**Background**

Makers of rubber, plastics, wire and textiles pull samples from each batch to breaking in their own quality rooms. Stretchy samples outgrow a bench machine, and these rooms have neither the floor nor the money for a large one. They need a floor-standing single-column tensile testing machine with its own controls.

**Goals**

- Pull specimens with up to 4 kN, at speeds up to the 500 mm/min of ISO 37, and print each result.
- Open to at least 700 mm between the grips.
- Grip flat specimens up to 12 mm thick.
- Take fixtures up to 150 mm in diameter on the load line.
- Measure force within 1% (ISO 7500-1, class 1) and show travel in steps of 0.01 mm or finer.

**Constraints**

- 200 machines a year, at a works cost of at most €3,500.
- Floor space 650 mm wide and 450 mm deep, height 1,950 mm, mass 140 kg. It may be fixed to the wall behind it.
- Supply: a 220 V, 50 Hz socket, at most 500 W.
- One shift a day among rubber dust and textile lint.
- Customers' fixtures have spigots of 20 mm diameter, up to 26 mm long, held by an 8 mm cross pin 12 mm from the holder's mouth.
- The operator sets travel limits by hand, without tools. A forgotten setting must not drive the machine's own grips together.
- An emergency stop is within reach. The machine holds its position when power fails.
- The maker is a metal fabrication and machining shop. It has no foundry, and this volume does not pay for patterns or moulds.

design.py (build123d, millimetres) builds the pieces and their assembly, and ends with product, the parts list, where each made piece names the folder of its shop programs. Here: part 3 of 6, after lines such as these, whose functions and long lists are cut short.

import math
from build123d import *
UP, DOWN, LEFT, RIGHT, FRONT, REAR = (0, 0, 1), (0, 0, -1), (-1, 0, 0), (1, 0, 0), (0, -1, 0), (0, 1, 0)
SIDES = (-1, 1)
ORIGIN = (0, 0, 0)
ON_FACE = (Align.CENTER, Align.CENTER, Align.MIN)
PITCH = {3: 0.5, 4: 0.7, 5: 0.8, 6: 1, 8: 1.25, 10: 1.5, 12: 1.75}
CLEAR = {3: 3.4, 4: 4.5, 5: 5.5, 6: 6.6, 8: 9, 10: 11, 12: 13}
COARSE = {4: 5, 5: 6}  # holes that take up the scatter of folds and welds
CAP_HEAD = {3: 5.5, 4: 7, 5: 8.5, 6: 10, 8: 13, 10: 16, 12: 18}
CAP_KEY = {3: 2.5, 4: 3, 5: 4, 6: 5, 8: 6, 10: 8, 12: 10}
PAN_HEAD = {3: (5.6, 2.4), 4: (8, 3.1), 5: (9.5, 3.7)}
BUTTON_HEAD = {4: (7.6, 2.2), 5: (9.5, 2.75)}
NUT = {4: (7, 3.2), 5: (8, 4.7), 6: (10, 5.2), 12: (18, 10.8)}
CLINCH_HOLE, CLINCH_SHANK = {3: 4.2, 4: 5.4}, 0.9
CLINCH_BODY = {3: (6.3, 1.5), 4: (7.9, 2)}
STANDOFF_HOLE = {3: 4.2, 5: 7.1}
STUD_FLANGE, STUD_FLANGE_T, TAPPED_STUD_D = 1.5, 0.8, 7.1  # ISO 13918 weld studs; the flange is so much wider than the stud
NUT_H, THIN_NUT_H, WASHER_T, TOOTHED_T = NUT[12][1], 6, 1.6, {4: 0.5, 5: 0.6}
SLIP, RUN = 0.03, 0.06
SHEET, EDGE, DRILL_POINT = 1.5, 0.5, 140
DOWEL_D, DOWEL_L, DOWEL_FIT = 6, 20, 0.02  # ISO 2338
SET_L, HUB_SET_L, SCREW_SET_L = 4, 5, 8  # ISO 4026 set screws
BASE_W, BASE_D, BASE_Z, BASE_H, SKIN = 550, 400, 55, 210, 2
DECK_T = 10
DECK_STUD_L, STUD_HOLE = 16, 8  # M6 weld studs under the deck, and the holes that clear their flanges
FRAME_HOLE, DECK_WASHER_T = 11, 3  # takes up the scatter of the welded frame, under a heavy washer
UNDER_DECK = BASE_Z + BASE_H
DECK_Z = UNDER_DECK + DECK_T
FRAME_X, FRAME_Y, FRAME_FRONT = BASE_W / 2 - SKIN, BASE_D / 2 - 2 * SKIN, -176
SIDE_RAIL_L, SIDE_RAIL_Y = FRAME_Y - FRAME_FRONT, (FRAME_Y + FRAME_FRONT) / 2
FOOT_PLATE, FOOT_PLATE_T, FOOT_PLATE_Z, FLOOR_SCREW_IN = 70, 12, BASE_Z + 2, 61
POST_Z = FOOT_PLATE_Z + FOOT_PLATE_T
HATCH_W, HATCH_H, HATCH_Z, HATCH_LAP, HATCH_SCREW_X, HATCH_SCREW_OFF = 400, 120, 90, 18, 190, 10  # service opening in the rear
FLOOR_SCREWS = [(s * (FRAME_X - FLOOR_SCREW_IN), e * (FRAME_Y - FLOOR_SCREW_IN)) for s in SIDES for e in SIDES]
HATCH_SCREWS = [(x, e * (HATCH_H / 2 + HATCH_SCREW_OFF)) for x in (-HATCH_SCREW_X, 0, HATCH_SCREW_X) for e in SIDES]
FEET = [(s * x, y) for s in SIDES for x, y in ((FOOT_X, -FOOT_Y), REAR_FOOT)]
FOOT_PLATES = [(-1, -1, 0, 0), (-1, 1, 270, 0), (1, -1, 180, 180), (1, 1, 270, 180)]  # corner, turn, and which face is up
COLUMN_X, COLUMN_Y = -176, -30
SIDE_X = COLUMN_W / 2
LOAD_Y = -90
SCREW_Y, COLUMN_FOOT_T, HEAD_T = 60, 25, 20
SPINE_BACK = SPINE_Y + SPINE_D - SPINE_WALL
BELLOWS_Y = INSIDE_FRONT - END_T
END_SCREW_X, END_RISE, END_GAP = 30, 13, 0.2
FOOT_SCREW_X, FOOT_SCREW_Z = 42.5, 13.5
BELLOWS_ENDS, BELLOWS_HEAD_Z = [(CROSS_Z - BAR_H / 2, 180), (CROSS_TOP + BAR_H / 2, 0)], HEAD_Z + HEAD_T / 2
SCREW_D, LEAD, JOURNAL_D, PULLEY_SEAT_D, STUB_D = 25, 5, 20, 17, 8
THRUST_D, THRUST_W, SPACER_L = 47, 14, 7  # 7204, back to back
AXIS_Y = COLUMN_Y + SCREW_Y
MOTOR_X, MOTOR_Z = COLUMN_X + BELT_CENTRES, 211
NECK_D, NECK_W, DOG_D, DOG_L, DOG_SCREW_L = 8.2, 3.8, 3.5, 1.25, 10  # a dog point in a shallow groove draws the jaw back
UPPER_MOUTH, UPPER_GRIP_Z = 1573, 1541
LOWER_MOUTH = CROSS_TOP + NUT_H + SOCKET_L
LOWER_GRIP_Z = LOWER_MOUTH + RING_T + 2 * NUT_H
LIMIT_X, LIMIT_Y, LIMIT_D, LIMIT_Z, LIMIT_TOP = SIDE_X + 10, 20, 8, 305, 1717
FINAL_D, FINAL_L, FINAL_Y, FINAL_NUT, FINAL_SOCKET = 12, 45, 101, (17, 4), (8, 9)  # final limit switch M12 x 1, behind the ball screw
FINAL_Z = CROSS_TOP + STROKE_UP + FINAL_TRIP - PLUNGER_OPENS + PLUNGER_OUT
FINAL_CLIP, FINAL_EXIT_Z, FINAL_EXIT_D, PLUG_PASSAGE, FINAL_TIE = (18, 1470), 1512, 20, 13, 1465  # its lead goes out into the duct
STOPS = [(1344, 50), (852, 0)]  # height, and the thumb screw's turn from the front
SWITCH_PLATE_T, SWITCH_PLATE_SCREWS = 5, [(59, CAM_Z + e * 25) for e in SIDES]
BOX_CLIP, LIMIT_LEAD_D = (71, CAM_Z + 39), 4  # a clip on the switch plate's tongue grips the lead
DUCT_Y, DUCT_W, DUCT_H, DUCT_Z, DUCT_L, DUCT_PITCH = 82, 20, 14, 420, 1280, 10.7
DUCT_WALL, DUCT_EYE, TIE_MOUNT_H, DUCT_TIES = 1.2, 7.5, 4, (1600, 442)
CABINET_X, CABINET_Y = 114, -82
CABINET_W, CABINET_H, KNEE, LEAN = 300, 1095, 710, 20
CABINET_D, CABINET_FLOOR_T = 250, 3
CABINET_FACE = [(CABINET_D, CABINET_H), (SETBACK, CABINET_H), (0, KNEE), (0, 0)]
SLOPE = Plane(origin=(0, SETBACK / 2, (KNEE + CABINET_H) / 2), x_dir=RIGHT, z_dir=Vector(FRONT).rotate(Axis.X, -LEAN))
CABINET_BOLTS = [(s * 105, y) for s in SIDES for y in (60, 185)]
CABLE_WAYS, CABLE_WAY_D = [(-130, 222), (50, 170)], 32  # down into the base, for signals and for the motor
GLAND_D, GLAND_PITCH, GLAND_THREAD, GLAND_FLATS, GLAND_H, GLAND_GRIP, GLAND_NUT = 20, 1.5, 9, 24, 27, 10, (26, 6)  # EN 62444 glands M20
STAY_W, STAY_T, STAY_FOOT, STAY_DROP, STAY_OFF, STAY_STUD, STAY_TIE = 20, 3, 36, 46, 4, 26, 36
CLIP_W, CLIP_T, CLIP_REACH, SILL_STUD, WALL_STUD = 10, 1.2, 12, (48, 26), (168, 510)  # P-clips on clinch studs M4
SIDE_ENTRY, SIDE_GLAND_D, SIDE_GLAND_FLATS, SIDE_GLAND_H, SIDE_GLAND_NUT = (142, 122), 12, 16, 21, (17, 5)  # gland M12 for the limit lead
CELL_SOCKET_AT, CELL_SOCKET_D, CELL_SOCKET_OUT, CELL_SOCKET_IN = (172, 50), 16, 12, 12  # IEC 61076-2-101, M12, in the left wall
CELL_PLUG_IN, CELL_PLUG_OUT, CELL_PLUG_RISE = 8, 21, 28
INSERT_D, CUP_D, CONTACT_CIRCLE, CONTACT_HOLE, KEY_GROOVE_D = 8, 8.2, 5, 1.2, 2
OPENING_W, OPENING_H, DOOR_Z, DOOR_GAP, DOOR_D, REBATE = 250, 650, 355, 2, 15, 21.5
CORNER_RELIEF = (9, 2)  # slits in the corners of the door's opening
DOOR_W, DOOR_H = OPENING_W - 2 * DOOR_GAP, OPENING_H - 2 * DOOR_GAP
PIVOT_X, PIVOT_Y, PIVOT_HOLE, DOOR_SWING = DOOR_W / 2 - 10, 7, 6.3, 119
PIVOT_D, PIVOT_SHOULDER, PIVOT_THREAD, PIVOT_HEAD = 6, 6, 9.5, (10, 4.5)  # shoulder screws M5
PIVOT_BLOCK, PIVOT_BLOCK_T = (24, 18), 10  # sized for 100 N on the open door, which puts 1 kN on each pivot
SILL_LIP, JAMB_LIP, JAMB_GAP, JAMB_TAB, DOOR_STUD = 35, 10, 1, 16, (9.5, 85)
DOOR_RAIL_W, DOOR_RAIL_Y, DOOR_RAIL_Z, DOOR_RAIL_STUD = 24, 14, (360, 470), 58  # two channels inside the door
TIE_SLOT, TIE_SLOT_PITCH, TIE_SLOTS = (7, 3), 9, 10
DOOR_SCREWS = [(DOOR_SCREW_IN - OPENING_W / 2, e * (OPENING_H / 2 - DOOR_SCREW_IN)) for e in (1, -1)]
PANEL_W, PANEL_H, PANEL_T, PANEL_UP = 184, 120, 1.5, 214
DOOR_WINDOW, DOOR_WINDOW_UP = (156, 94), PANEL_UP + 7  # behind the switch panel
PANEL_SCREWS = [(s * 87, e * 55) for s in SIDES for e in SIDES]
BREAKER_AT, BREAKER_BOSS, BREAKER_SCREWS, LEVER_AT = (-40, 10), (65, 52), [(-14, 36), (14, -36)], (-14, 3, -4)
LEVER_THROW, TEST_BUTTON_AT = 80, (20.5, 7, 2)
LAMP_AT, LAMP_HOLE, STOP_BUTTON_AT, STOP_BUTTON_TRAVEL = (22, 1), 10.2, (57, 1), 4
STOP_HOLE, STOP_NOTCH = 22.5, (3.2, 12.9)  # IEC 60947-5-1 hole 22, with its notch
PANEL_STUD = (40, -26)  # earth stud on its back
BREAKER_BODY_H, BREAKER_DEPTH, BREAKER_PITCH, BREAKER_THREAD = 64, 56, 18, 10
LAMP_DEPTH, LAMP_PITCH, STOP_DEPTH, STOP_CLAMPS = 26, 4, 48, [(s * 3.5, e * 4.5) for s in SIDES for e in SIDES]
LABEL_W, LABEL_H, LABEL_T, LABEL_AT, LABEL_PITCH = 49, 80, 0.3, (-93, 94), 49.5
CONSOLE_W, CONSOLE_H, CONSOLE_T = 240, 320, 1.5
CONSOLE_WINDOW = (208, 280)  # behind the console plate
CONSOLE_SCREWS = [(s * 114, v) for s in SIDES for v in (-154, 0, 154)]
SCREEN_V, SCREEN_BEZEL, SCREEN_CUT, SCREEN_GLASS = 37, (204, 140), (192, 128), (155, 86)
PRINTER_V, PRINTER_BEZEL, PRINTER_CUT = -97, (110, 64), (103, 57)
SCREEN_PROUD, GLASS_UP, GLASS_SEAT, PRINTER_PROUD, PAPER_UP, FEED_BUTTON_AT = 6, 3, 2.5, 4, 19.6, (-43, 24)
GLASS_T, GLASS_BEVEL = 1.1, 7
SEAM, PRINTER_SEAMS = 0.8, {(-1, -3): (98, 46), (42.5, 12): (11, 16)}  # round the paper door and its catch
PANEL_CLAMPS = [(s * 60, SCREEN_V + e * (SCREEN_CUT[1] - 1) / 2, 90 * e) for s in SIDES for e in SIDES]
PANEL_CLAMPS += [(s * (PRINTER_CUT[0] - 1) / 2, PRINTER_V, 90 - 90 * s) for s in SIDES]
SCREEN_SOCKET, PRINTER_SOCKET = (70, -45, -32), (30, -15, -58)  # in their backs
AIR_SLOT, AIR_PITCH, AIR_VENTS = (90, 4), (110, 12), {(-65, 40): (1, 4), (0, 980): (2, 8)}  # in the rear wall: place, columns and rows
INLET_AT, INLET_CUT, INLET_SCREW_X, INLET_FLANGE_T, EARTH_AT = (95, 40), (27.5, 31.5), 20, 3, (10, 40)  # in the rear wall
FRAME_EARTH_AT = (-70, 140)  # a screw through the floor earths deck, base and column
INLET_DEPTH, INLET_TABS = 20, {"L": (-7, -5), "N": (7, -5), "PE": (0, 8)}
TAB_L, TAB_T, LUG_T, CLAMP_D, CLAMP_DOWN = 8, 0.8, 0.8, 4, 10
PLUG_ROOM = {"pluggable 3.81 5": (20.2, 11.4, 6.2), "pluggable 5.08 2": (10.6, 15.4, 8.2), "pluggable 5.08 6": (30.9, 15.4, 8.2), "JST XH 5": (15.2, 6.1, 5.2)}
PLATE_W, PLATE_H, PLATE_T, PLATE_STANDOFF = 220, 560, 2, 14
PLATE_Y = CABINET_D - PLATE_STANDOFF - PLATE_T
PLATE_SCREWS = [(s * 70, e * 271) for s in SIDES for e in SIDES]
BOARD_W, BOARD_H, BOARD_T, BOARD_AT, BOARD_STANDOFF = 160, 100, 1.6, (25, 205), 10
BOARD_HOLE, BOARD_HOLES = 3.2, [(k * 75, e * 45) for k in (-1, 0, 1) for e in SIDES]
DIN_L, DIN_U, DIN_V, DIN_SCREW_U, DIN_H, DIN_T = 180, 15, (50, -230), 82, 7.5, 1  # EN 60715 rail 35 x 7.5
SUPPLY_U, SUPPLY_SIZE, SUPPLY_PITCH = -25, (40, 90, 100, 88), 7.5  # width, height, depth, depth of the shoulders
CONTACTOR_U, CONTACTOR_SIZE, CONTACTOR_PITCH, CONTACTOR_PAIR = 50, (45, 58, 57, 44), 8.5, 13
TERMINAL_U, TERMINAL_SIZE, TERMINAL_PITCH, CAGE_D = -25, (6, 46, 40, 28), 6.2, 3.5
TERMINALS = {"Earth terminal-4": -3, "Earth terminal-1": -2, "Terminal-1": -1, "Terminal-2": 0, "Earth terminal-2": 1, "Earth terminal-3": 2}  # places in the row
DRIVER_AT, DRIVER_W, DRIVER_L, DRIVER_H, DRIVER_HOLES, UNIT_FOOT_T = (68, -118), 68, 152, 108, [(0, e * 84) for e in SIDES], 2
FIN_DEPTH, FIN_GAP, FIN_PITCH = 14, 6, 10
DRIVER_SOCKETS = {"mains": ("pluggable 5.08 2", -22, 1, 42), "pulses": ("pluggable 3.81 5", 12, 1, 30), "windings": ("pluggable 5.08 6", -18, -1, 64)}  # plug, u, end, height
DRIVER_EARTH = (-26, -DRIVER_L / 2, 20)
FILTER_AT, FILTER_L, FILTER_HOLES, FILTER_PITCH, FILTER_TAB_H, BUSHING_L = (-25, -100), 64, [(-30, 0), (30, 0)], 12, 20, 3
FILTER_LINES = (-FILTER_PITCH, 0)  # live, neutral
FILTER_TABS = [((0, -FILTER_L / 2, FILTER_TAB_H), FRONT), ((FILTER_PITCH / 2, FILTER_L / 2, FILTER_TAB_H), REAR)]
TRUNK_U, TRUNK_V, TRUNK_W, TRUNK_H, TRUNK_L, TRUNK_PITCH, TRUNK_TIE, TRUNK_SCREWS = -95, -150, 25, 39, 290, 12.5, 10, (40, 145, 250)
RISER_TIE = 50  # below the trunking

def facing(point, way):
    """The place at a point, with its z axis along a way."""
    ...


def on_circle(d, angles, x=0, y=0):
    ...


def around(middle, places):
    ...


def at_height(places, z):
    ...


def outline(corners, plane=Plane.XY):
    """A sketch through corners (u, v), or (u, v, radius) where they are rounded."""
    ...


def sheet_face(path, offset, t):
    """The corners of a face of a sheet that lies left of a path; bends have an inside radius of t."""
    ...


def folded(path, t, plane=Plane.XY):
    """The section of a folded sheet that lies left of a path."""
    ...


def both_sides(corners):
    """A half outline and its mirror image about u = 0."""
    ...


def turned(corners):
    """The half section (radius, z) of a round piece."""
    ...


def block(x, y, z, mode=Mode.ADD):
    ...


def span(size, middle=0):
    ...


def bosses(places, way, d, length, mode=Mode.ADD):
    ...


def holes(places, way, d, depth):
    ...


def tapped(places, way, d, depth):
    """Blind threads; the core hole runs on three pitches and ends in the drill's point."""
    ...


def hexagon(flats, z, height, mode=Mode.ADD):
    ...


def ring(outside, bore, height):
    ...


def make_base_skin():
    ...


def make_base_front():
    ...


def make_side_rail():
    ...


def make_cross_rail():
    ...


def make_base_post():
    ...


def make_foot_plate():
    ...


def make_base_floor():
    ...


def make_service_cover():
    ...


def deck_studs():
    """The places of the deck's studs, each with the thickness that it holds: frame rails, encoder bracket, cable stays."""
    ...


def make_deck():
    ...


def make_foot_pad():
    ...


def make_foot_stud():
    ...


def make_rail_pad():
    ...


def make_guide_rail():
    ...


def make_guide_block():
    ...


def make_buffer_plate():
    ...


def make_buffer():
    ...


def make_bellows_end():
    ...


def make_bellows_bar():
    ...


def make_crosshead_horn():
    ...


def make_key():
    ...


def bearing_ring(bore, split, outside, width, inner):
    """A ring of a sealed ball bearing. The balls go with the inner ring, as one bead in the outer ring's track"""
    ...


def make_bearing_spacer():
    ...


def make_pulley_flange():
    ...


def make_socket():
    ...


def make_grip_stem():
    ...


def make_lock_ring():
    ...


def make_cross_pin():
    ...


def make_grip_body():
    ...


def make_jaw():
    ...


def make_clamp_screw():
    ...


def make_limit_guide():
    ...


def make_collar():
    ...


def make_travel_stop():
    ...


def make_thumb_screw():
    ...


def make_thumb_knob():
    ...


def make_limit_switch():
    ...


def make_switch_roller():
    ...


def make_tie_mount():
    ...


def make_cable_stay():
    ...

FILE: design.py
def make_cell_socket():
    with BuildPart() as part:  # z = 0 is the wall's face
        bosses([(0, 0, -CELL_SOCKET_IN)], UP, CELL_SOCKET_D, CELL_SOCKET_IN + CELL_SOCKET_OUT)
        hexagon(19, 0, 4)
        holes([(0, 0, CELL_SOCKET_OUT)], DOWN, 12, CELL_PLUG_IN + 1)
        bosses([(0, 0, CELL_SOCKET_OUT)], DOWN, INSERT_D, CELL_PLUG_IN + 1)
        holes(at_height([(0, 0), *on_circle(CONTACT_CIRCLE, range(45, 360, 90))], CELL_SOCKET_OUT), DOWN, CONTACT_HOLE, CELL_PLUG_IN)
        holes([(0, -INSERT_D / 2, CELL_SOCKET_OUT)], DOWN, KEY_GROOVE_D, CELL_PLUG_IN)
    return part.part


def make_cell_plug():
    with BuildPart() as part:  # z = 0 is the socket's mouth; the coupling screw is one with the body, and pins and key are left out
        revolve(turned([(0, -CELL_PLUG_IN), (6, -CELL_PLUG_IN), (6, 0), (7.5, 0), (7.5, 10), (6.5, 10), (6.5, CELL_PLUG_OUT + 7, 1.5), (0, CELL_PLUG_OUT + 7)]), Axis.Z)
        bosses([(0, 0, CELL_PLUG_OUT)], FRONT, 10, CELL_PLUG_RISE)
        holes([(0, 0, -CELL_PLUG_IN)], UP, CUP_D, CELL_PLUG_IN + EDGE)
    return part.part


def p_clip(bundle):
    """A clip round a bundle that runs along y; the hole in its two tabs is at the origin."""
    r = bundle / 2 + CLIP_T
    with BuildPart() as part:
        with BuildSketch(Plane.XZ):
            with Locations((CLIP_REACH, r)):
                Circle(r)
            with Locations((CLIP_REACH, 0)):
                Rectangle(CLIP_REACH + CLIP_W / 2, 2 * CLIP_T, align=(Align.MAX, Align.MIN))
            with Locations((CLIP_REACH, r)):
                Circle(bundle / 2, mode=Mode.SUBTRACT)
        extrude(amount=CLIP_W / 2, both=True)
        holes([ORIGIN], UP, CLEAR[4], 2 * CLIP_T)
    return part.part


def screw_clamps(mouths, way, screw_way):
    """Terminals of a bought unit: the wires' mouths, and the wells of the screws that stand across them."""
    holes(mouths, way, CLAMP_D, 8)
    holes([Vector(mouth) + Vector(way) * 5 - Vector(screw_way) * CLAMP_DOWN for mouth in mouths], screw_way, 4.5, 4)


def tabs(places, way, width):
    """Flat tabs for push-on receptacles, DIN 46244."""
    with Locations(*[facing(p, way) for p in places]):
        Box(width, TAB_T, TAB_L, align=ON_FACE)


def plug_socket(plug, mouth, way, row):
    with Locations(Plane(mouth, x_dir=row, z_dir=way).location):
        Box(*PLUG_ROOM[plug], align=ON_FACE, mode=Mode.SUBTRACT)

def make_cabinet_shell():
    x, y = CABINET_W / 2, CABINET_D
    with BuildPart() as part:
        extrude(folded([(x, 0), (x, y), (-x, y), (-x, 0)], SHEET), CABINET_H, UP)
        extrude(outline([(y, 0), *sheet_face(CABINET_FACE, SHEET, SHEET)], Plane.YZ), x, both=True, mode=Mode.INTERSECT)
        with BuildSketch(Plane.XZ.offset(-y)):
            for place, counts in AIR_VENTS.items():
                with Locations(place), GridLocations(*AIR_PITCH, *counts):
                    SlotOverall(*AIR_SLOT)
            with Locations(INLET_AT):
                RectangleRounded(*INLET_CUT, 2)
        extrude(amount=SHEET, mode=Mode.SUBTRACT)
        holes([(INLET_AT[0] + s * INLET_SCREW_X, y, INLET_AT[1]) for s in SIDES], FRONT, CLINCH_HOLE[3], SHEET)
        holes([(EARTH_AT[0], y, EARTH_AT[1])], FRONT, 5, SHEET)
        holes([(u, y, DOOR_Z + v) for u, v in PLATE_SCREWS], FRONT, STANDOFF_HOLE[5], SHEET)
        holes([(-x, *SIDE_ENTRY)], RIGHT, SIDE_GLAND_D + 0.4, SHEET)
        holes([(-x, *CELL_SOCKET_AT)], RIGHT, CELL_SOCKET_D + 0.4, SHEET)
        holes([(x, *WALL_STUD)], LEFT, 4, SHEET)
    return part.part


def make_cabinet_front():
    with BuildPart() as part:
        extrude(folded(CABINET_FACE, SHEET, Plane.YZ), CABINET_W / 2, both=True)
        with BuildSketch(Plane.XZ.shift_origin((0, 0, DOOR_Z))):
            Rectangle(OPENING_W, OPENING_H)
            with Locations(*[Pos(s * OPENING_W / 2, e * OPENING_H / 2) * Rot(Z=45 * s * e) for s in SIDES for e in SIDES]):
                SlotOverall(*CORNER_RELIEF)
        extrude(amount=-SHEET, mode=Mode.SUBTRACT)
        with BuildSketch(SLOPE):
            RectangleRounded(*CONSOLE_WINDOW, 5)
            with Locations(*CONSOLE_SCREWS):
                Circle(CLINCH_HOLE[4] / 2)
        extrude(amount=-SHEET, mode=Mode.SUBTRACT)
    return part.part


def make_cabinet_floor():
    x = CABINET_W / 2 - SHEET
    with BuildPart() as part:
        extrude(outline(both_sides([(x, SHEET), (x, CABINET_D - SHEET, 2)])), CABINET_FLOOR_T, UP)
        holes(at_height(CABINET_BOLTS, 0), UP, CLEAR[8], CABINET_FLOOR_T)
        holes(at_height(CABLE_WAYS, 0), UP, GLAND_D + 0.5, CABINET_FLOOR_T)
        holes([(*FRAME_EARTH_AT, 0)], UP, CLEAR[5], CABINET_FLOOR_T)
    return part.part


def rebate_section(lip, plane):
    """The door's rebate: u into the cabinet, v from the opening's edge toward its middle."""
    return folded([(SHEET, -SHEET), (REBATE + SHEET, -SHEET), (REBATE + SHEET, lip)], SHEET, plane)


def make_door_sill():
    with BuildPart() as part:  # holed at both ends, so that one piece serves above and below
        extrude(rebate_section(SILL_LIP, Plane.YZ), OPENING_W / 2, both=True)
        holes([(s * PIVOT_X, PIVOT_Y, 0) for s in SIDES], DOWN, PIVOT_HOLE, SHEET)
        holes([(SILL_STUD[0], REBATE, SILL_STUD[1])], REAR, 4, SHEET)
    return part.part


def make_door_jamb():
    with BuildPart() as part:
        extrude(rebate_section(JAMB_LIP, Plane.YZ), OPENING_H / 2 - SILL_LIP - JAMB_GAP, both=True)
        block(span(OPENING_H + 2 * (SHEET + PIVOT_BLOCK_T)), (SHEET, SHEET + JAMB_TAB), (-SHEET, 0))  # backs the corners, where the open door bears
    return part.part


def make_door():
    x, z, bend = DOOR_W / 2, DOOR_H / 2, 2 * SHEET
    with BuildPart() as part:
        extrude(folded([(-x, DOOR_D), (-x, 0), (x, 0), (x, DOOR_D)], SHEET), z - bend, both=True)
        extrude(folded([(DOOR_D, z), (0, z), (0, -z), (DOOR_D, -z)], SHEET, Plane.YZ), x - bend, both=True)
        with BuildSketch(Plane.XZ):
            with Locations((0, DOOR_WINDOW_UP)):
                RectangleRounded(*DOOR_WINDOW, 2)
        extrude(amount=-SHEET, mode=Mode.SUBTRACT)
        holes([(u, 0, PANEL_UP + v) for u, v in PANEL_SCREWS], REAR, CLINCH_HOLE[4], SHEET)
        holes([(u, 0, v) for u, v in DOOR_SCREWS], REAR, COARSE[5], SHEET)
        holes([(PIVOT_X, PIVOT_Y, -z)], UP, PIVOT_HOLE, DOOR_H)
        holes([(x, *DOOR_STUD)], LEFT, 4, SHEET)
    return part.part


def make_door_rail():
    z, toe = DOOR_RAIL_W / 2, 2 * SHEET
    with BuildPart() as part:  # carries the looms; welded between the door's flanges, so that its face stays unmarked
        extrude(folded([(toe, -z), (DOOR_RAIL_Y, -z), (DOOR_RAIL_Y, z), (toe, z)], SHEET, Plane.YZ), DOOR_W / 2 - SHEET, both=True)
        with BuildSketch(Plane.XZ.offset(-DOOR_RAIL_Y)):
            with GridLocations(TIE_SLOT_PITCH, 0, TIE_SLOTS, 1):
                SlotOverall(*TIE_SLOT, rotation=90)
        extrude(amount=SHEET, mode=Mode.SUBTRACT)
        holes([(DOOR_RAIL_STUD, DOOR_RAIL_Y, 0)], FRONT, 4, SHEET)
    return part.part


def make_pivot_block():
    width, depth = PIVOT_BLOCK
    with BuildPart() as part:  # lies on the sill and against the cabinet's front
        block(span(width), (SHEET, SHEET + depth), span(PIVOT_BLOCK_T))
        holes([(0, PIVOT_Y, PIVOT_BLOCK_T / 2)], DOWN, 5, PIVOT_BLOCK_T)  # M5
    return part.part


def make_door_pivot():
    r, head, top = (PIVOT_D - SLIP) / 2, PIVOT_HEAD[0] / 2, PIVOT_SHOULDER + PIVOT_HEAD[1]
    with BuildPart() as part:
        revolve(turned([(0, 0), (r, 0), (r, PIVOT_SHOULDER), (head, PIVOT_SHOULDER), (head, top), (0, top)]), Axis.Z)
        bosses([ORIGIN], DOWN, 5, PIVOT_THREAD)
        hexagon(3, top - 2.5, 2.5, Mode.SUBTRACT)
    return part.part


def make_switch_panel():
    with BuildPart() as part:
        with BuildSketch():
            RectangleRounded(PANEL_W, PANEL_H, 2)
            with Locations(BREAKER_AT):
                Rectangle(BREAKER_BOSS[0] + 1, BREAKER_BOSS[1] + 1, mode=Mode.SUBTRACT)
                with Locations(*BREAKER_SCREWS):
                    Circle(CLEAR[4] / 2, mode=Mode.SUBTRACT)
            with Locations(STOP_BUTTON_AT):
                Circle(STOP_HOLE / 2, mode=Mode.SUBTRACT)
                Rectangle(*STOP_NOTCH, align=(Align.CENTER, Align.MIN), mode=Mode.SUBTRACT)
        extrude(amount=-PANEL_T)
        holes([(*LAMP_AT, 0)], DOWN, LAMP_HOLE, PANEL_T)
        holes(at_height(PANEL_SCREWS, 0), DOWN, CLEAR[4], PANEL_T)
    return part.part


def sticker(width, height):
    with BuildPart() as part:
        with BuildSketch():
            RectangleRounded(width, height, 3)
        extrude(amount=LABEL_T)
    return part.part


def make_breaker():
    x, y, z = LEVER_AT
    with BuildPart() as part:
        block(span(68), span(84), (-16, -PANEL_T))
        block(span(68), span(BREAKER_BODY_H), (-BREAKER_DEPTH, -16))
        for e in SIDES:
            screw_clamps([(u, e * BREAKER_BODY_H / 2, CLAMP_DOWN - BREAKER_DEPTH) for u in span(BREAKER_PITCH)], (0, -e, 0), UP)
        block(span(BREAKER_BOSS[0]), span(BREAKER_BOSS[1]), (-PANEL_T, 2))
        block(span(17, x), span(30, y), (2, 4))
        block(span(8.4, x), span(23, y), (z - 8, 4), Mode.SUBTRACT)
        holes([(x - 7, y, z)], RIGHT, 3.1, 14)
        holes(at_height(BREAKER_SCREWS, -PANEL_T), DOWN, 4, BREAKER_THREAD)
    return part.part


def make_breaker_lever():
    with BuildPart() as part:
        bosses([(-4, 0, 0)], RIGHT, 15, 8)
        bosses([(-6.9, 0, 0)], RIGHT, 3, 13.8)
        with Locations(Rot(X=-LEVER_THROW / 2)):
            Box(8, 5, 18, align=ON_FACE)
    return part.part


def make_test_button():
    with BuildPart() as part:
        with BuildSketch():
            SlotOverall(12, 7)
        extrude(amount=2.5)
        fillet(part.edges().group_by(Axis.Z)[-1], 1)
    return part.part


def make_lamp():
    with BuildPart() as part:
        revolve(turned([(0, -LAMP_DEPTH), (4, -LAMP_DEPTH), (4, -12), (5, -12), (5, 0), (6, 0), (6, 2), (4.5, 2), (4.5, 6.5, 4), (0, 6.5)]), Axis.Z)
    return part.part


def make_stop_switch():
    with BuildPart() as part:
        revolve(turned([(0, -20), (11, -20), (11, 0), (14.5, 0), (14.5, 10, 1.5), (8.1, 10), (8.1, -4), (0, -4)]), Axis.Z)
        block(span(14), span(16), (-STOP_DEPTH, -20))  # two opening contacts, with spring clamps
        holes(at_height(STOP_CLAMPS, -STOP_DEPTH), UP, 3.5, 8)
    return part.part


def make_stop_button():
    with BuildPart() as part:
        revolve(turned([(0, 0), (8, 0), (8, 14), (15, 14), (20, 18), (20, 26, 3), (10, 29, 20), (0, 29)]), Axis.Z)
    return part.part


def make_console_plate():
    with BuildPart() as part:
        with BuildSketch():
            RectangleRounded(CONSOLE_W, CONSOLE_H, 2)
            with Locations((0, SCREEN_V)):
                Rectangle(*SCREEN_CUT, mode=Mode.SUBTRACT)
            with Locations((0, PRINTER_V)):
                Rectangle(*PRINTER_CUT, mode=Mode.SUBTRACT)
        extrude(amount=-CONSOLE_T)
        holes(at_height(CONSOLE_SCREWS, 0), DOWN, CLEAR[4], CONSOLE_T)
    return part.part


def clamp_slots(clamps, v):
    """The slots in a panel unit's sides in which its clamps hook."""
    with Locations(*[Pos(x, y - v, -CONSOLE_T - 14) * Rot(Z=turn) for x, y, turn in clamps]):
        Box(6, 10, 4, mode=Mode.SUBTRACT)


def make_touchscreen():
    with BuildPart() as part:
        with BuildSketch():
            RectangleRounded(*SCREEN_BEZEL, 3)
        extrude(amount=SCREEN_PROUD)
        chamfer(part.edges().group_by(Axis.Z)[-1], 1.5)
        block(span(176), span(116, 8), (SCREEN_PROUD - 0.5, SCREEN_PROUD), Mode.SUBTRACT)
        block(span(SCREEN_GLASS[0]), span(SCREEN_GLASS[1], GLASS_UP), (GLASS_SEAT, SCREEN_PROUD), Mode.SUBTRACT)
        for z, wider in ((GLASS_SEAT + GLASS_T, 0), (SCREEN_PROUD, 2 * GLASS_BEVEL)):
            with BuildSketch(Plane.XY.offset(z)), Locations((0, GLASS_UP)):
                Rectangle(SCREEN_GLASS[0] + wider, SCREEN_GLASS[1] + wider)
        loft(mode=Mode.SUBTRACT)  # the bezel slopes down to the glass
        block(span(SCREEN_CUT[0] - 1), span(SCREEN_CUT[1] - 1), (SCREEN_SOCKET[2], 0))
        plug_socket("pluggable 3.81 5", SCREEN_SOCKET, UP, RIGHT)
        clamp_slots(PANEL_CLAMPS[:4], SCREEN_V)
    return part.part


def make_screen_glass():
    with BuildPart() as part:
        Box(*SCREEN_GLASS, GLASS_T, align=ON_FACE)
    return part.part


def make_printer():
    with BuildPart() as part:
        with BuildSketch():
            RectangleRounded(*PRINTER_BEZEL, 2)
        extrude(amount=PRINTER_PROUD)
        chamfer(part.edges().group_by(Axis.Z)[-1], 1)
        with BuildSketch(Plane.XY.offset(PRINTER_PROUD)):
            for place, (width, height) in PRINTER_SEAMS.items():
                with Locations(place):
                    Rectangle(width, height)
                    Rectangle(width - 2 * SEAM, height - 2 * SEAM, mode=Mode.SUBTRACT)
        extrude(amount=-1, mode=Mode.SUBTRACT)
        block(span(PRINTER_CUT[0] - 1), span(PRINTER_CUT[1] - 1), (PRINTER_SOCKET[2], 0))
        plug_socket("JST XH 5", PRINTER_SOCKET, UP, RIGHT)
        block(span(59), span(0.3, PAPER_UP), (-6, PRINTER_PROUD), Mode.SUBTRACT)
        holes([(*FEED_BUTTON_AT, PRINTER_PROUD)], DOWN, 6, 3)
        holes([(*FEED_BUTTON_AT, 1)], DOWN, 8, 2)
        clamp_slots(PANEL_CLAMPS[4:], PRINTER_V)
    return part.part


def make_feed_button():
    with BuildPart() as part:
        revolve(turned([(0, -5), (4, -5), (4, -3), (3, -3), (3, 1.2, 0.8), (0, 1.2)]), Axis.Z)
    return part.part


def make_paper():
    with BuildPart() as part:
        extrude(outline([(0.15, -6), (0.15, 7.3, 3.3), (-40, 13.3), (-40, 13), (-0.15, 7.05, 3), (-0.15, -6)], Plane.YZ), 28.5, both=True)
    return part.part


def make_panel_clamp():
    with BuildPart() as part:  # its hook sits in the unit's side, its screw bears on the plate
        block((-3, 9), span(10), (-16, -12))
        bosses([(5, 0, 0)], DOWN, 4, 22)
        bosses([(5, 0, -22)], DOWN, 7, 3)
    return part.part


def make_inlet():
    with BuildPart() as part:
        with BuildSketch():
            RectangleRounded(31, 35, 3)
            SlotOverall(50, 12)
        extrude(amount=INLET_FLANGE_T)
        with BuildSketch():
            RectangleRounded(27, 31, 2)
        extrude(amount=-INLET_DEPTH)
        tabs(at_height(INLET_TABS.values(), -INLET_DEPTH), DOWN, 4.8)
        extrude(outline(both_sides([(12.2, -3), (12.2, 9), (8, 13.3)]), Plane.XY.offset(INLET_FLANGE_T)), 17, DOWN, mode=Mode.SUBTRACT)  # IEC 60320 C14
        with Locations((-7, 3, -14), (7, 3, -14), (0, 7, -14)):
            Box(2, 4, 13, align=ON_FACE)
        block(span(22), (-14, -6), (2, INLET_FLANGE_T), Mode.SUBTRACT)  # fuse drawer
        holes([(s * INLET_SCREW_X, 0, 0) for s in SIDES], UP, CLEAR[3], INLET_FLANGE_T)
    return part.part


# ---------------------------------------------------------------- Mounting plate


def rail_screws():
    return [(DIN_U + s * DIN_SCREW_U, v) for v in DIN_V for s in SIDES]


def trunk_screws():
    return [(TRUNK_U, TRUNK_V + z) for z in TRUNK_SCREWS]


def unit_screws():
    return around(DRIVER_AT, DRIVER_HOLES) + around(FILTER_AT, FILTER_HOLES)


def plate_nuts():
    return rail_screws() + trunk_screws() + unit_screws()


def make_mounting_plate():
    with BuildPart() as part:
        with BuildSketch():
            RectangleRounded(PLATE_W, PLATE_H, 4)
        extrude(amount=-PLATE_T)
        holes(at_height(PLATE_SCREWS, 0), DOWN, COARSE[5], PLATE_T)
        holes(at_height(around(BOARD_AT, BOARD_HOLES), 0), DOWN, STANDOFF_HOLE[3], PLATE_T)
        holes(at_height(plate_nuts(), 0), DOWN, CLINCH_HOLE[4], PLATE_T)
    return part.part


def make_controller_board():
    with BuildPart() as part:
        with BuildSketch():
            RectangleRounded(BOARD_W, BOARD_H, 2)
        extrude(amount=BOARD_T)
        holes(at_height(BOARD_HOLES, 0), UP, BOARD_HOLE, BOARD_T)
    return part.part


def make_din_rail():
    with BuildPart() as part:
        extrude(outline(both_sides([(13.5, 0), (13.5, DIN_H - DIN_T), (17.5, DIN_H - DIN_T), (17.5, DIN_H), (12.5, DIN_H), (12.5, DIN_T)]), Plane.YZ), DIN_L / 2, both=True)
        holes([(s * DIN_SCREW_U, 0, 0) for s in SIDES], UP, 5.2, DIN_T)
    return part.part


def rail_unit(size, clamps=()):
    """A unit that snaps on the rail, with a row of clamps in the shoulders above and below its nose; z = 0 is the rail's face."""
    width, height, depth, shoulder = size
    end, nose = height / 2, height / 2 - 11
    half = [(17.5, 0), (17.5, -1), (17, -1), (17.5, -3), (end, -3), (end, shoulder), (nose, shoulder), (nose, depth)]
    with BuildPart() as part:
        extrude(outline(both_sides(half), Plane.YZ), width / 2, both=True)
        for e in SIDES if clamps else ():
            screw_clamps([(u, e * end, shoulder - CLAMP_DOWN) for u in clamps], (0, -e, 0), DOWN)
    return part.part


def make_power_supply():
    return rail_unit(SUPPLY_SIZE, (-SUPPLY_PITCH, 0, SUPPLY_PITCH))


def make_contactor():
    return rail_unit(CONTACTOR_SIZE, [u for s in SIDES for u in span(CONTACTOR_PITCH, s * CONTACTOR_PAIR)])  # poles left; coil and mirror contact right


def current_bar(foot):
    """The metal inside a terminal, from clamp to clamp; an earth terminal's has a foot on the rail."""
    reach, height = TERMINAL_SIZE[1] / 2 - 1, TERMINAL_SIZE[3] - CLAMP_DOWN
    with BuildPart() as part:
        bosses([(0, -reach, height)], REAR, CAGE_D, 2 * reach)
        block(span(2), span(30), (0 if foot else height - CLAMP_D, height))
        for e in SIDES:
            holes([(0, e * reach, height)], (0, -e, 0), CAGE_D - 1, 6)
    return part.part


def terminal_housing(bar):
    with BuildPart() as part:
        add(rail_unit(TERMINAL_SIZE, [0]))
        add(bar, mode=Mode.SUBTRACT)
    return part.part


def make_motor_driver():
    with BuildPart() as part:
        block(span(DRIVER_W), span(178), (0, UNIT_FOOT_T))
        block(span(DRIVER_W), span(DRIVER_L), (UNIT_FOOT_T, DRIVER_H))
        with Locations(*[(DRIVER_W / 2, 0, (UNIT_FOOT_T + DRIVER_H) / 2 + k * FIN_PITCH) for k in range(-4, 5)]):
            Box(2 * FIN_DEPTH, DRIVER_L, FIN_GAP, mode=Mode.SUBTRACT)
        block((-20, -10), span(24, 30), (DRIVER_H - 3, DRIVER_H), Mode.SUBTRACT)  # window of the switches for current and steps
        for plug, u, e, height in DRIVER_SOCKETS.values():
            plug_socket(plug, (u, e * DRIVER_L / 2, height), (0, -e, 0), UP)
        screw_clamps([DRIVER_EARTH], REAR, RIGHT)
        holes(at_height(DRIVER_HOLES, 0), UP, CLEAR[4], UNIT_FOOT_T)
    return part.part


def make_filter_line():
    with BuildPart() as part:  # from its line tab through one winding of the choke to its load tab
        extrude(outline([(u + s * way[1], v) for (u, v, _), way in FILTER_TABS for s in SIDES], Plane.XY.offset(FILTER_TAB_H)), TAB_T / 2, both=True)
        for place, way in FILTER_TABS:
            tabs([place], way, 6.3)
    return part.part


def filter_potting(mode):
    """Choke and capacitors are potted; bushings lead the tabs through the can."""
    block(span(40), span(FILTER_L - 4 * BUSHING_L), (2, 28), mode)
    for (u, v, w), way in FILTER_TABS:
        bosses([(u + line, v, w) for line in FILTER_LINES], (0, -way[1], 0), 10, 2 * BUSHING_L, mode)


def make_filter_core():
    line = make_filter_line()
    with BuildPart() as part:
        filter_potting(Mode.ADD)
        add([Pos(X=u) * line for u in FILTER_LINES], mode=Mode.SUBTRACT)
    return part.part


def make_mains_filter():
    with BuildPart() as part:
        with BuildSketch():
            SlotOverall(70, 14)
        extrude(amount=UNIT_FOOT_T)
        with BuildSketch():
            RectangleRounded(46, FILTER_L - 2 * BUSHING_L, 3)
        extrude(amount=30)
        block(span(6.3, FILTER_PITCH), (-FILTER_L / 2 - TAB_L, BUSHING_L - FILTER_L / 2), span(TAB_T, FILTER_TAB_H))  # earth tab
        holes(at_height(FILTER_HOLES, 0), UP, CLEAR[4], UNIT_FOOT_T)
        filter_potting(Mode.SUBTRACT)
    return part.part


# ---------------------------------------------------------------- Standard parts


def cap_screw(d, length):
    with BuildPart() as part:
        bosses([ORIGIN], UP, CAP_HEAD[d], d)
        bosses([ORIGIN], DOWN, d, length)
        hexagon(CAP_KEY[d], 0.45 * d, d, Mode.SUBTRACT)
    return part.part


def domed_screw(d, length, head, height, recess):
    with BuildPart() as part:
        revolve(turned([(0, -length), (d / 2, -length), (d / 2, 0), (head / 2, 0), (head / 2, 0.4 * height), (0.3 * head, height), (0, height)]), Axis.Z)
        if recess == "cross":
            with Locations(Pos(Z=height), Pos(Z=height) * Rot(Z=90)):
                Box(0.5 * head, 0.2 * d, height, mode=Mode.SUBTRACT)
        else:
            hexagon(0.6 * d, 0.4 * height, height, Mode.SUBTRACT)
    return part.part


def pan_screw(d, length):
    return domed_screw(d, length, *PAN_HEAD[d], "cross")


def button_screw(d, length):
    return domed_screw(d, length, *BUTTON_HEAD[d], "socket")


def set_screw(d, length):
    with BuildPart() as part:
        revolve(turned([(0, -length), (0.38 * d, -length), (d / 2, 0.12 * d - length), (d / 2, 0), (0, 0)]), Axis.Z)
        hexagon(d / 2, -0.39 * length, length, Mode.SUBTRACT)
    return part.part


def make_dog_screw():
    tip, r = -DOG_SCREW_L, DOG_D / 2
    with BuildPart() as part:
        revolve(turned([(0, tip), (r, tip), (r, tip + DOG_L), (2.5, tip + DOG_L + 0.75), (2.5, 0), (0, 0)]), Axis.Z)
        hexagon(2.5, -3, 3, Mode.SUBTRACT)
    return part.part


def hex_nut(d, flats, height):
    r, corner = flats / 2 - 0.1, 0.6 * flats
    bevel = (corner - r) * math.tan(math.radians(30))
    with BuildPart() as part:
        hexagon(flats, 0, height)
        revolve(turned([(d / 2, 0), (r, 0), (corner, bevel), (corner, height - bevel), (r, height), (d / 2, height)]), Axis.Z, mode=Mode.INTERSECT)
    return part.part


def toothed_washer(d):
    with BuildPart() as part:
        with BuildSketch():
            Circle(d)
            Circle(d / 2 + 0.15, mode=Mode.SUBTRACT)
            with PolarLocations(d, 8):
                Rectangle(0.4 * d, 0.3 * d, mode=Mode.SUBTRACT)
        extrude(amount=TOOTHED_T[d])
    return part.part


def clinch_nut(d):
    with BuildPart() as part:
        bosses([ORIGIN], UP, *CLINCH_BODY[d])
        bosses([ORIGIN], DOWN, CLINCH_HOLE[d], CLINCH_SHANK)
        holes([(0, 0, -1)], UP, d, 4)
    return part.part


def stud(d, length):
    with BuildPart() as part:
        Cylinder(d / 2, length, align=ON_FACE)
    return part.part


def weld_stud(d, length, tap=None):
    with BuildPart() as part:
        Cylinder(d / 2, length, align=ON_FACE)
        Cylinder((d + STUD_FLANGE) / 2, STUD_FLANGE_T, align=ON_FACE)
        if tap:
            tapped([(0, 0, length)], DOWN, tap, 2 * tap)
    return part.part


# ---------------------------------------------------------------- Places and names

COLUMN = Pos(COLUMN_X, COLUMN_Y, 0)
SCREW = COLUMN * Pos(0, SCREW_Y, 0)
LOAD = COLUMN * Pos(0, LOAD_Y, 0)
LIMIT = COLUMN * Pos(LIMIT_X, LIMIT_Y, 0)
FINAL = COLUMN * Pos(0, FINAL_Y, FINAL_Z)
MOTOR = Pos(MOTOR_X, AXIS_Y, 0)
CABINET = Pos(CABINET_X, CABINET_Y, DECK_Z)
DOOR = CABINET * Pos(0, 0, DOOR_Z)
PANEL = DOOR * facing((0, -PANEL_T, PANEL_UP), FRONT)
BREAKER = PANEL * Pos(*BREAKER_AT, 0)
CONSOLE = CABINET * SLOPE.location * Pos(0, 0, CONSOLE_T)
PLATE = DOOR * facing((0, PLATE_Y, 0), FRONT)
DRIVER, FILTER = PLATE * Pos(*DRIVER_AT), PLATE * Pos(*FILTER_AT)
STRIP = {copy: PLATE * Pos(TERMINAL_U + k * TERMINAL_PITCH, DIN_V[1], DIN_H) for copy, k in TERMINALS.items()}
INLET = CABINET * facing((INLET_AT[0], CABINET_D, INLET_AT[1]), REAR) * Rot(Z=180)
INLET_SPADES = INLET * Pos(Z=-INLET_DEPTH - TAB_L / 2)
EARTH = CABINET * facing((EARTH_AT[0], CABINET_D - SHEET, EARTH_AT[1]), FRONT)
CELL_SOCKET = CABINET * facing((-CABINET_W / 2, *CELL_SOCKET_AT), LEFT)
CELL_PLUG = CELL_SOCKET * Pos(Z=CELL_SOCKET_OUT)
SIDE_GLAND = CABINET * facing((-CABINET_W / 2, *SIDE_ENTRY), LEFT)
FRAME_EARTH = CABINET * Pos(*FRAME_EARTH_AT, CABINET_FLOOR_T)
DOOR_EARTH = DOOR * facing((DOOR_W / 2 - SHEET, *DOOR_STUD), LEFT)
PANEL_EARTH = PANEL * facing((*PANEL_STUD, -PANEL_T - STUD_FLANGE_T), DOWN)
EARTH_LUGS = (0, LUG_T + TOOTHED_T[5] + NUT[5][1])  # each has a nut of its own
STAYS = [CABINET * Pos(x, y, -DECK_T) * Rot(Z=turn) * Pos(X=STAY_OFF) for (x, y), turn in zip(CABLE_WAYS, (180, 0))]
GLANDS = {name: CABINET * Pos(x, y, CABINET_FLOOR_T) for name, (x, y) in zip(("Signal gland-1", "Motor gland-1"), CABLE_WAYS)}
OVER = Rot(Y=180)
SOCKETS = [LOAD * Pos(Z=UPPER_MOUTH) * OVER, LOAD * Pos(Z=LOWER_MOUTH)]
GRIPS = [LOAD * Pos(Z=UPPER_GRIP_Z) * OVER, LOAD * Pos(Z=LOWER_GRIP_Z)]
JAWS = [("upper left", 0, LEFT, 15), ("upper right", 0, RIGHT, 10), ("lower left", 1, LEFT, 90), ("lower right", 1, RIGHT, 10)]  # name, grip, side, turn of the knob
THUMBS = [LIMIT * Pos(Z=z) * Rot(Z=turn) * facing((0, -LIMIT_D / 2, 0), FRONT) for z, turn in STOPS]
WALL_X, WALL_Y = CABINET_W / 2 - SHEET, CABINET_D - SHEET
TIES = {  # what the mount sticks on, its place, the bundle's way and its diameter
    "duct top": ("Duct-1", COLUMN * facing((SIDE_X + DUCT_WALL, DUCT_Y, DUCT_TIES[0]), RIGHT), DOWN, 4.6),
    "duct bottom": ("Duct-1", COLUMN * facing((SIDE_X + DUCT_WALL, DUCT_Y, DUCT_TIES[1]), RIGHT), DOWN, 4.6),
    "riser": ("Mounting plate-1", PLATE * Pos(TRUNK_U, TRUNK_V - RISER_TIE, 0), UP, 9),
    "trunk bottom": ("Trunking-1", PLATE * Pos(TRUNK_U, TRUNK_V + TRUNK_TIE, DUCT_WALL), UP, 9),
    "trunk top": ("Trunking-1", PLATE * Pos(TRUNK_U, TRUNK_V + TRUNK_L - TRUNK_TIE, DUCT_WALL), UP, 9),
    "floor rear": ("Cabinet floor-1", CABINET * Pos(-20, 160, CABINET_FLOOR_T), FRONT, 7),
    "floor": ("Cabinet floor-1", CABINET * Pos(60, 85, CABINET_FLOOR_T), FRONT, 10),
    "earth low": ("Mounting plate-1", PLATE * Pos(-70, -140, 0), UP, 3),
    "earth high": ("Mounting plate-1", PLATE * Pos(-70, -60, 0), UP, 3),
    "poles": ("Mounting plate-1", PLATE * Pos(11, 10, 0), UP, 5),
    "pulses": ("Mounting plate-1", PLATE * Pos(84, 100, 0), DOWN, 4.6),
    "screen": ("Cabinet shell-1", CABINET * facing((77, WALL_Y, 720), FRONT), UP, 5.4),
    "printer": ("Cabinet shell-1", CABINET * facing((47, WALL_Y, 690), FRONT), UP, 5.4),
    "duct entry": ("Duct-1", COLUMN * facing((SIDE_X + DUCT_WALL, DUCT_Y, FINAL_TIE), RIGHT), DOWN, 4.6),
}
LOOMS = {"Mains clip": 9.5, "Control clip": 6.5}
CLIPS = {  # both looms to the door are clamped on each side of the hinge: the clip, what holds its stud, the stud's place, the loom's way
    "sill": ("Mains clip-1", "Door sill-2", DOOR * facing((SILL_STUD[0], REBATE + SHEET, SILL_STUD[1] - OPENING_H / 2), REAR), UP),
    "door low": ("Mains clip-2", "Door rail-1", CABINET * facing((DOOR_RAIL_STUD, DOOR_RAIL_Y, DOOR_RAIL_Z[0]), REAR), UP),
    "right wall": ("Control clip-1", "Cabinet shell-1", CABINET * facing((WALL_X, *WALL_STUD), LEFT), DOWN),
    "panel": ("Control clip-2", "Door rail-2", CABINET * facing((DOOR_RAIL_STUD, DOOR_RAIL_Y, DOOR_RAIL_Z[1]), REAR), UP),
}
CLIP_STUDS = [place for _, _, place, _ in CLIPS.values()]

LEAD_CLIPS = [COLUMN * facing((FINAL_CLIP[0], SPINE_BACK, FINAL_CLIP[1]), FRONT) * Rot(Z=180),  # in the spine, and on the switch plate
              COLUMN * facing((SIDE_X + SWITCH_PLATE_T, *BOX_CLIP), RIGHT) * Rot(Z=90)]
BELLOWS_SCREWS = {f"{name} bellows {side} screw": (f"{piece}-{first + k}", COLUMN * Pos(s * x, BELLOWS_Y, z))  # at the ends that are opened for greasing
                  for name, piece, first, x, z in (("lower", "Bellows foot screw", 1, FOOT_SCREW_X, DECK_Z + FOOT_SCREW_Z),
                                                   ("upper", "Bellows screw", 5, END_SCREW_X, BELLOWS_HEAD_Z))
                  for k, (side, s) in enumerate(zip(("left", "right"), SIDES))}


def point(place, x=0, y=0, z=0):
    """A point of a place, in the product's frame."""
    return list((place * Pos(x, y, z)).position)


def way_of(place):
    return list(Plane(place).z_dir)


def tie_mount(name):
    return f"Tie mount-{list(TIES).index(name) + 1}"


def tie_place(name):
    _, place, along, _ = TIES[name]
    return Plane(place.position, x_dir=Vector(along).cross(Plane(place).z_dir), z_dir=way_of(place)).location


def ties(*names, aside=0, across=None, **more):
    """Holds on tie mounts; several bundles on one mount lie aside of its middle, and a thin one gives its own size."""
    return {name: {"tie": tie_mount(name), "at": point(tie_place(name), aside, 0, TIE_MOUNT_H + (across or d) / 2), "along": along, **more}
            for name, (_, _, along, d) in TIES.items() if name in names}


def clips(*names, **more):
    return {name: {"by": clip, "at": point(place, CLIP_REACH, 0, CLIP_T + LOOMS[clip[:-2]] / 2), "along": along, **more}
            for name, (clip, _, place, along) in CLIPS.items() if name in names}


def lead_clip(number, along, **more):
    return {"by": f"Lead clip-{number}", "at": point(LEAD_CLIPS[number - 1], CLIP_REACH, 0, CLIP_T + LIMIT_LEAD_D / 2), "along": along, **more}


def gland_grip(copy):
    return {"by": copy, "at": point(GLANDS[copy], z=GLAND_H - GLAND_GRIP / 2), "along": UP}


def stay_tie(number):
    return {"tie": f"Cable stay-{number}", "at": point(STAYS[number - 1], -STAY_OFF, 0, -STAY_TIE), "along": UP}


def end(copy, by, at, out, **more):
    return {"on": copy, "by": by, "at": at, "out": out, **more}


def board_plugs(*refs):
    return {ref: {"board": "Controller board-1", "ref": ref, "fitted_in_place": True, "keyed": "coding pins"} for ref in refs}


def driver_plug(name):
    plug, u, e, height = DRIVER_SOCKETS[name]
    return end("Motor driver-1", plug, point(DRIVER, u, e * DRIVER_L / 2, height), (0, 0, e), row=FRONT, fitted_in_place=True)


def rail_clamps(copy, u, v, size, way, **more):
    """Ferrules in the upper or lower clamps of a unit on a rail."""
    return end(copy, "ferrule", point(PLATE, u, v + way[2] * size[1] / 2, DIN_H + size[3] - CLAMP_DOWN), way, row=RIGHT, **more)


def terminal_clamp(copy, way):
    return rail_clamps(copy, TERMINAL_U + TERMINALS[copy] * TERMINAL_PITCH, DIN_V[1], TERMINAL_SIZE, way)


def contactor_clamps(side, way):
    return rail_clamps("Contactor-1", CONTACTOR_U + side[0] * CONTACTOR_PAIR, DIN_V[0], CONTACTOR_SIZE, way, pitch=CONTACTOR_PITCH)


def led(place, *points):
    """The points of a place along which the fitter leads a run."""
    return [point(place, *p) for p in points]


def dressed(*via):
    return {"via": list(via), "dressed": True}


def cable(kind, d, start, finish, amps, colours, screen=None):
    """A cable whose cores go pin for pin; colours holds the nets in the order of the pins, and the drain wire takes the next pin to the net 'screen'."""
    cores = [[net, str(pin), str(pin), colour, 0 if net == "PE" else amps] for pin, (net, colour) in enumerate(colours.items(), 1)]
    if screen:
        pin = str(len(colours) + 1)
        cores.append([screen, pin, pin, "screen", 0])
    return {"kind": kind, "d": d, "from": start, "to": finish, "cores": cores}


def named(piece, last, first=1):
    return [f"{piece}-{k}" for k in range(first, last + 1)]


def made(folder, material, finish, **more):
    return {"folder": folder, "material": material, "finish": finish, **more}


def bought(name, material, finish, grams, **more):
    return {"bought": name, "material": material, "finish": finish, "grams": grams, **more}


def thread(male, d, start, end, pitch=None):
    return {"male": male, "d": d, "pitch": pitch or PITCH[d], "from": start, "to": end}


def put(copies, way=None, travel=40, **more):
    copies = [copies] if isinstance(copies, str) else copies
    return {"put": copies, **({"from": way, "travel": travel} if way else {}), **more}


def put_by_door(copy, place, height=DOOR_Z):
    """A small piece that comes to its place in the cabinet through the front, at a height."""
    off, middle = Vector(point(place, z=20)), Vector(point(CABINET, 0, 80, height))
    return put(copy, path=[list(off - place.position), list(middle - off), [0, -200, 0]])


def stick_mounts(*copies, by_door=False):
    return [put_by_door(tie_mount(name), place) if by_door else put(tie_mount(name), way_of(place)) for name, (on, place, _, _) in TIES.items() if on in copies]


def fit_clips(*copies, by_door=False):
    return [put_by_door(copy, place) if by_door else put(copy, way_of(place))
            for k, (clip, on, place, _) in enumerate(CLIPS.values(), 1) if on in copies for copy in (clip, f"Clip nut-{k}")]


def joined(copies, other, how):
    return [[copy, other, how] for copy in copies]


if __name__ == "__main__":
    side_rail, cross_rail, base_post, foot_plate = make_side_rail(), make_cross_rail(), make_base_post(), make_foot_plate()
    foot_pad, foot_stud, guide_rail, guide_block = make_foot_pad(), make_foot_stud(), make_guide_rail(), make_guide_block()
    rail_pad, horn, bellows_end, bellows_bar = make_rail_pad(), make_crosshead_horn(), make_bellows_end(), make_bellows_bar()
    spacer, key, pulley_flange = make_bearing_spacer(), make_key(), make_pulley_flange()
    socket, grip_stem, lock_ring, cross_pin = make_socket(), make_grip_stem(), make_lock_ring(), make_cross_pin()
    grip_body, jaw, clamp_screw = make_grip_body(), make_jaw(), make_clamp_screw()
    limit_guide, collar, travel_stop = make_limit_guide(), make_collar(), make_travel_stop()
    thumb_screw, thumb_knob, limit_switch, switch_roller = make_thumb_screw(), make_thumb_knob(), make_limit_switch(), make_switch_roller()
    door_sill, door_jamb, door_rail, door_pivot, label = make_door_sill(), make_door_jamb(), make_door_rail(), make_door_pivot(), sticker(LABEL_W, LABEL_H)
    panel_clamp, din_rail, terminal_bar, earth_bar = make_panel_clamp(), make_din_rail(), current_bar(False), current_bar(True)
    terminal, earth_terminal, filter_line = terminal_housing(terminal_bar), terminal_housing(earth_bar), make_filter_line()
    tie_base, cable_stay, deck_stud, nut_m6 = make_tie_mount(), make_cable_stay(), weld_stud(6, DECK_STUD_L), hex_nut(6, *NUT[6])
    dowel, washer_m8, washer_m6 = stud(DOWEL_D, DOWEL_L), ring(16, 8.4, WASHER_T), ring(17, 6.4, DECK_WASHER_T)
    thrust_inner, thrust_outer = (bearing_ring(JOURNAL_D, (JOURNAL_D + THRUST_D) / 2, THRUST_D, THRUST_W, inner) for inner in (True, False))
    buffer, buffer_plate, way_screw, block_screw = make_buffer(), make_buffer_plate(), cap_screw(4, 16), cap_screw(4, 35)
    nut_m12, clinch_m3, clinch_m4, set_m4 = hex_nut(12, *NUT[12]), clinch_nut(3), clinch_nut(4), set_screw(4, SET_L)
    cap_m10, cap_m12, pan_m3, pan_m4, pan_m5 = cap_screw(10, 35), cap_screw(12, 30), pan_screw(3, 8), pan_screw(4, 8), pan_screw(5, 10)
    sheet_button, short_button, plate_button, long_button = (button_screw(4, length) for length in (5, 6, 8, 10))
    trunk_place = PLATE * Pos(TRUNK_U, TRUNK_V, 0) * Plane(ORIGIN, x_dir=UP, z_dir=REAR).location

    assembly = Compound(children=[
        Pos(Z=BASE_Z) * make_base_skin(),  # Base skin-1
        Pos(Z=BASE_Z) * make_base_front(),  # Base front-1
        *[Pos(s * FRAME_X, SIDE_RAIL_Y, UNDER_DECK) * Rot(Z=90 * s) * OVER * side_rail for s in SIDES],  # Side rail
        *[Pos(0, y, UNDER_DECK) * Rot(Z=turn) * OVER * cross_rail for y, turn in ((FRAME_FRONT, 0), (FRAME_Y, 180))],  # Cross rail
        *[Pos(s * FRAME_X, e * FRAME_Y, POST_Z) * Rot(Z=turn) * base_post for s, e, turn in ((-1, -1, 0), (-1, 1, 270), (1, -1, 90), (1, 1, 180))],  # Base post
        *[Pos(s * FRAME_X, e * FRAME_Y, POST_Z - FOOT_PLATE_T / 2) * Rot(Z=turn) * Rot(X=over) * foot_plate for s, e, turn, over in FOOT_PLATES],  # Foot plate
        *[Pos(x, y, 0) * foot_pad for x, y in FEET],  # Foot pad
        *[Pos(x, y, 0) * foot_stud for x, y in FEET],  # Foot stud
        *[Pos(x, y, FOOT_PLATE_Z - NUT_H) * nut_m12 for x, y in FEET],  # Foot nut
        Pos(Z=FOOT_PLATE_Z - SHEET) * make_base_floor(),  # Base floor-1
        *[facing((x, y, FOOT_PLATE_Z - SHEET), DOWN) * pan_m4 for x, y in FLOOR_SCREWS],  # Floor screw
        facing((0, BASE_D / 2, BASE_Z + HATCH_Z), REAR) * make_service_cover(),  # Service cover-1
        *[facing((u, BASE_D / 2 - SKIN, BASE_Z + HATCH_Z + v), FRONT) * clinch_m4 for u, v in HATCH_SCREWS],  # Service nut
        *[facing((u, BASE_D / 2 + SHEET, BASE_Z + HATCH_Z + v), REAR) * short_button for u, v in HATCH_SCREWS],  # Service screw
        Pos(Z=UNDER_DECK) * make_deck(),  # Deck-1
        *[place * deck_stud for place, _ in deck_studs()],  # Deck stud
        *[place * Pos(Z=t) * washer_m6 for place, t in deck_studs()],  # Deck washer
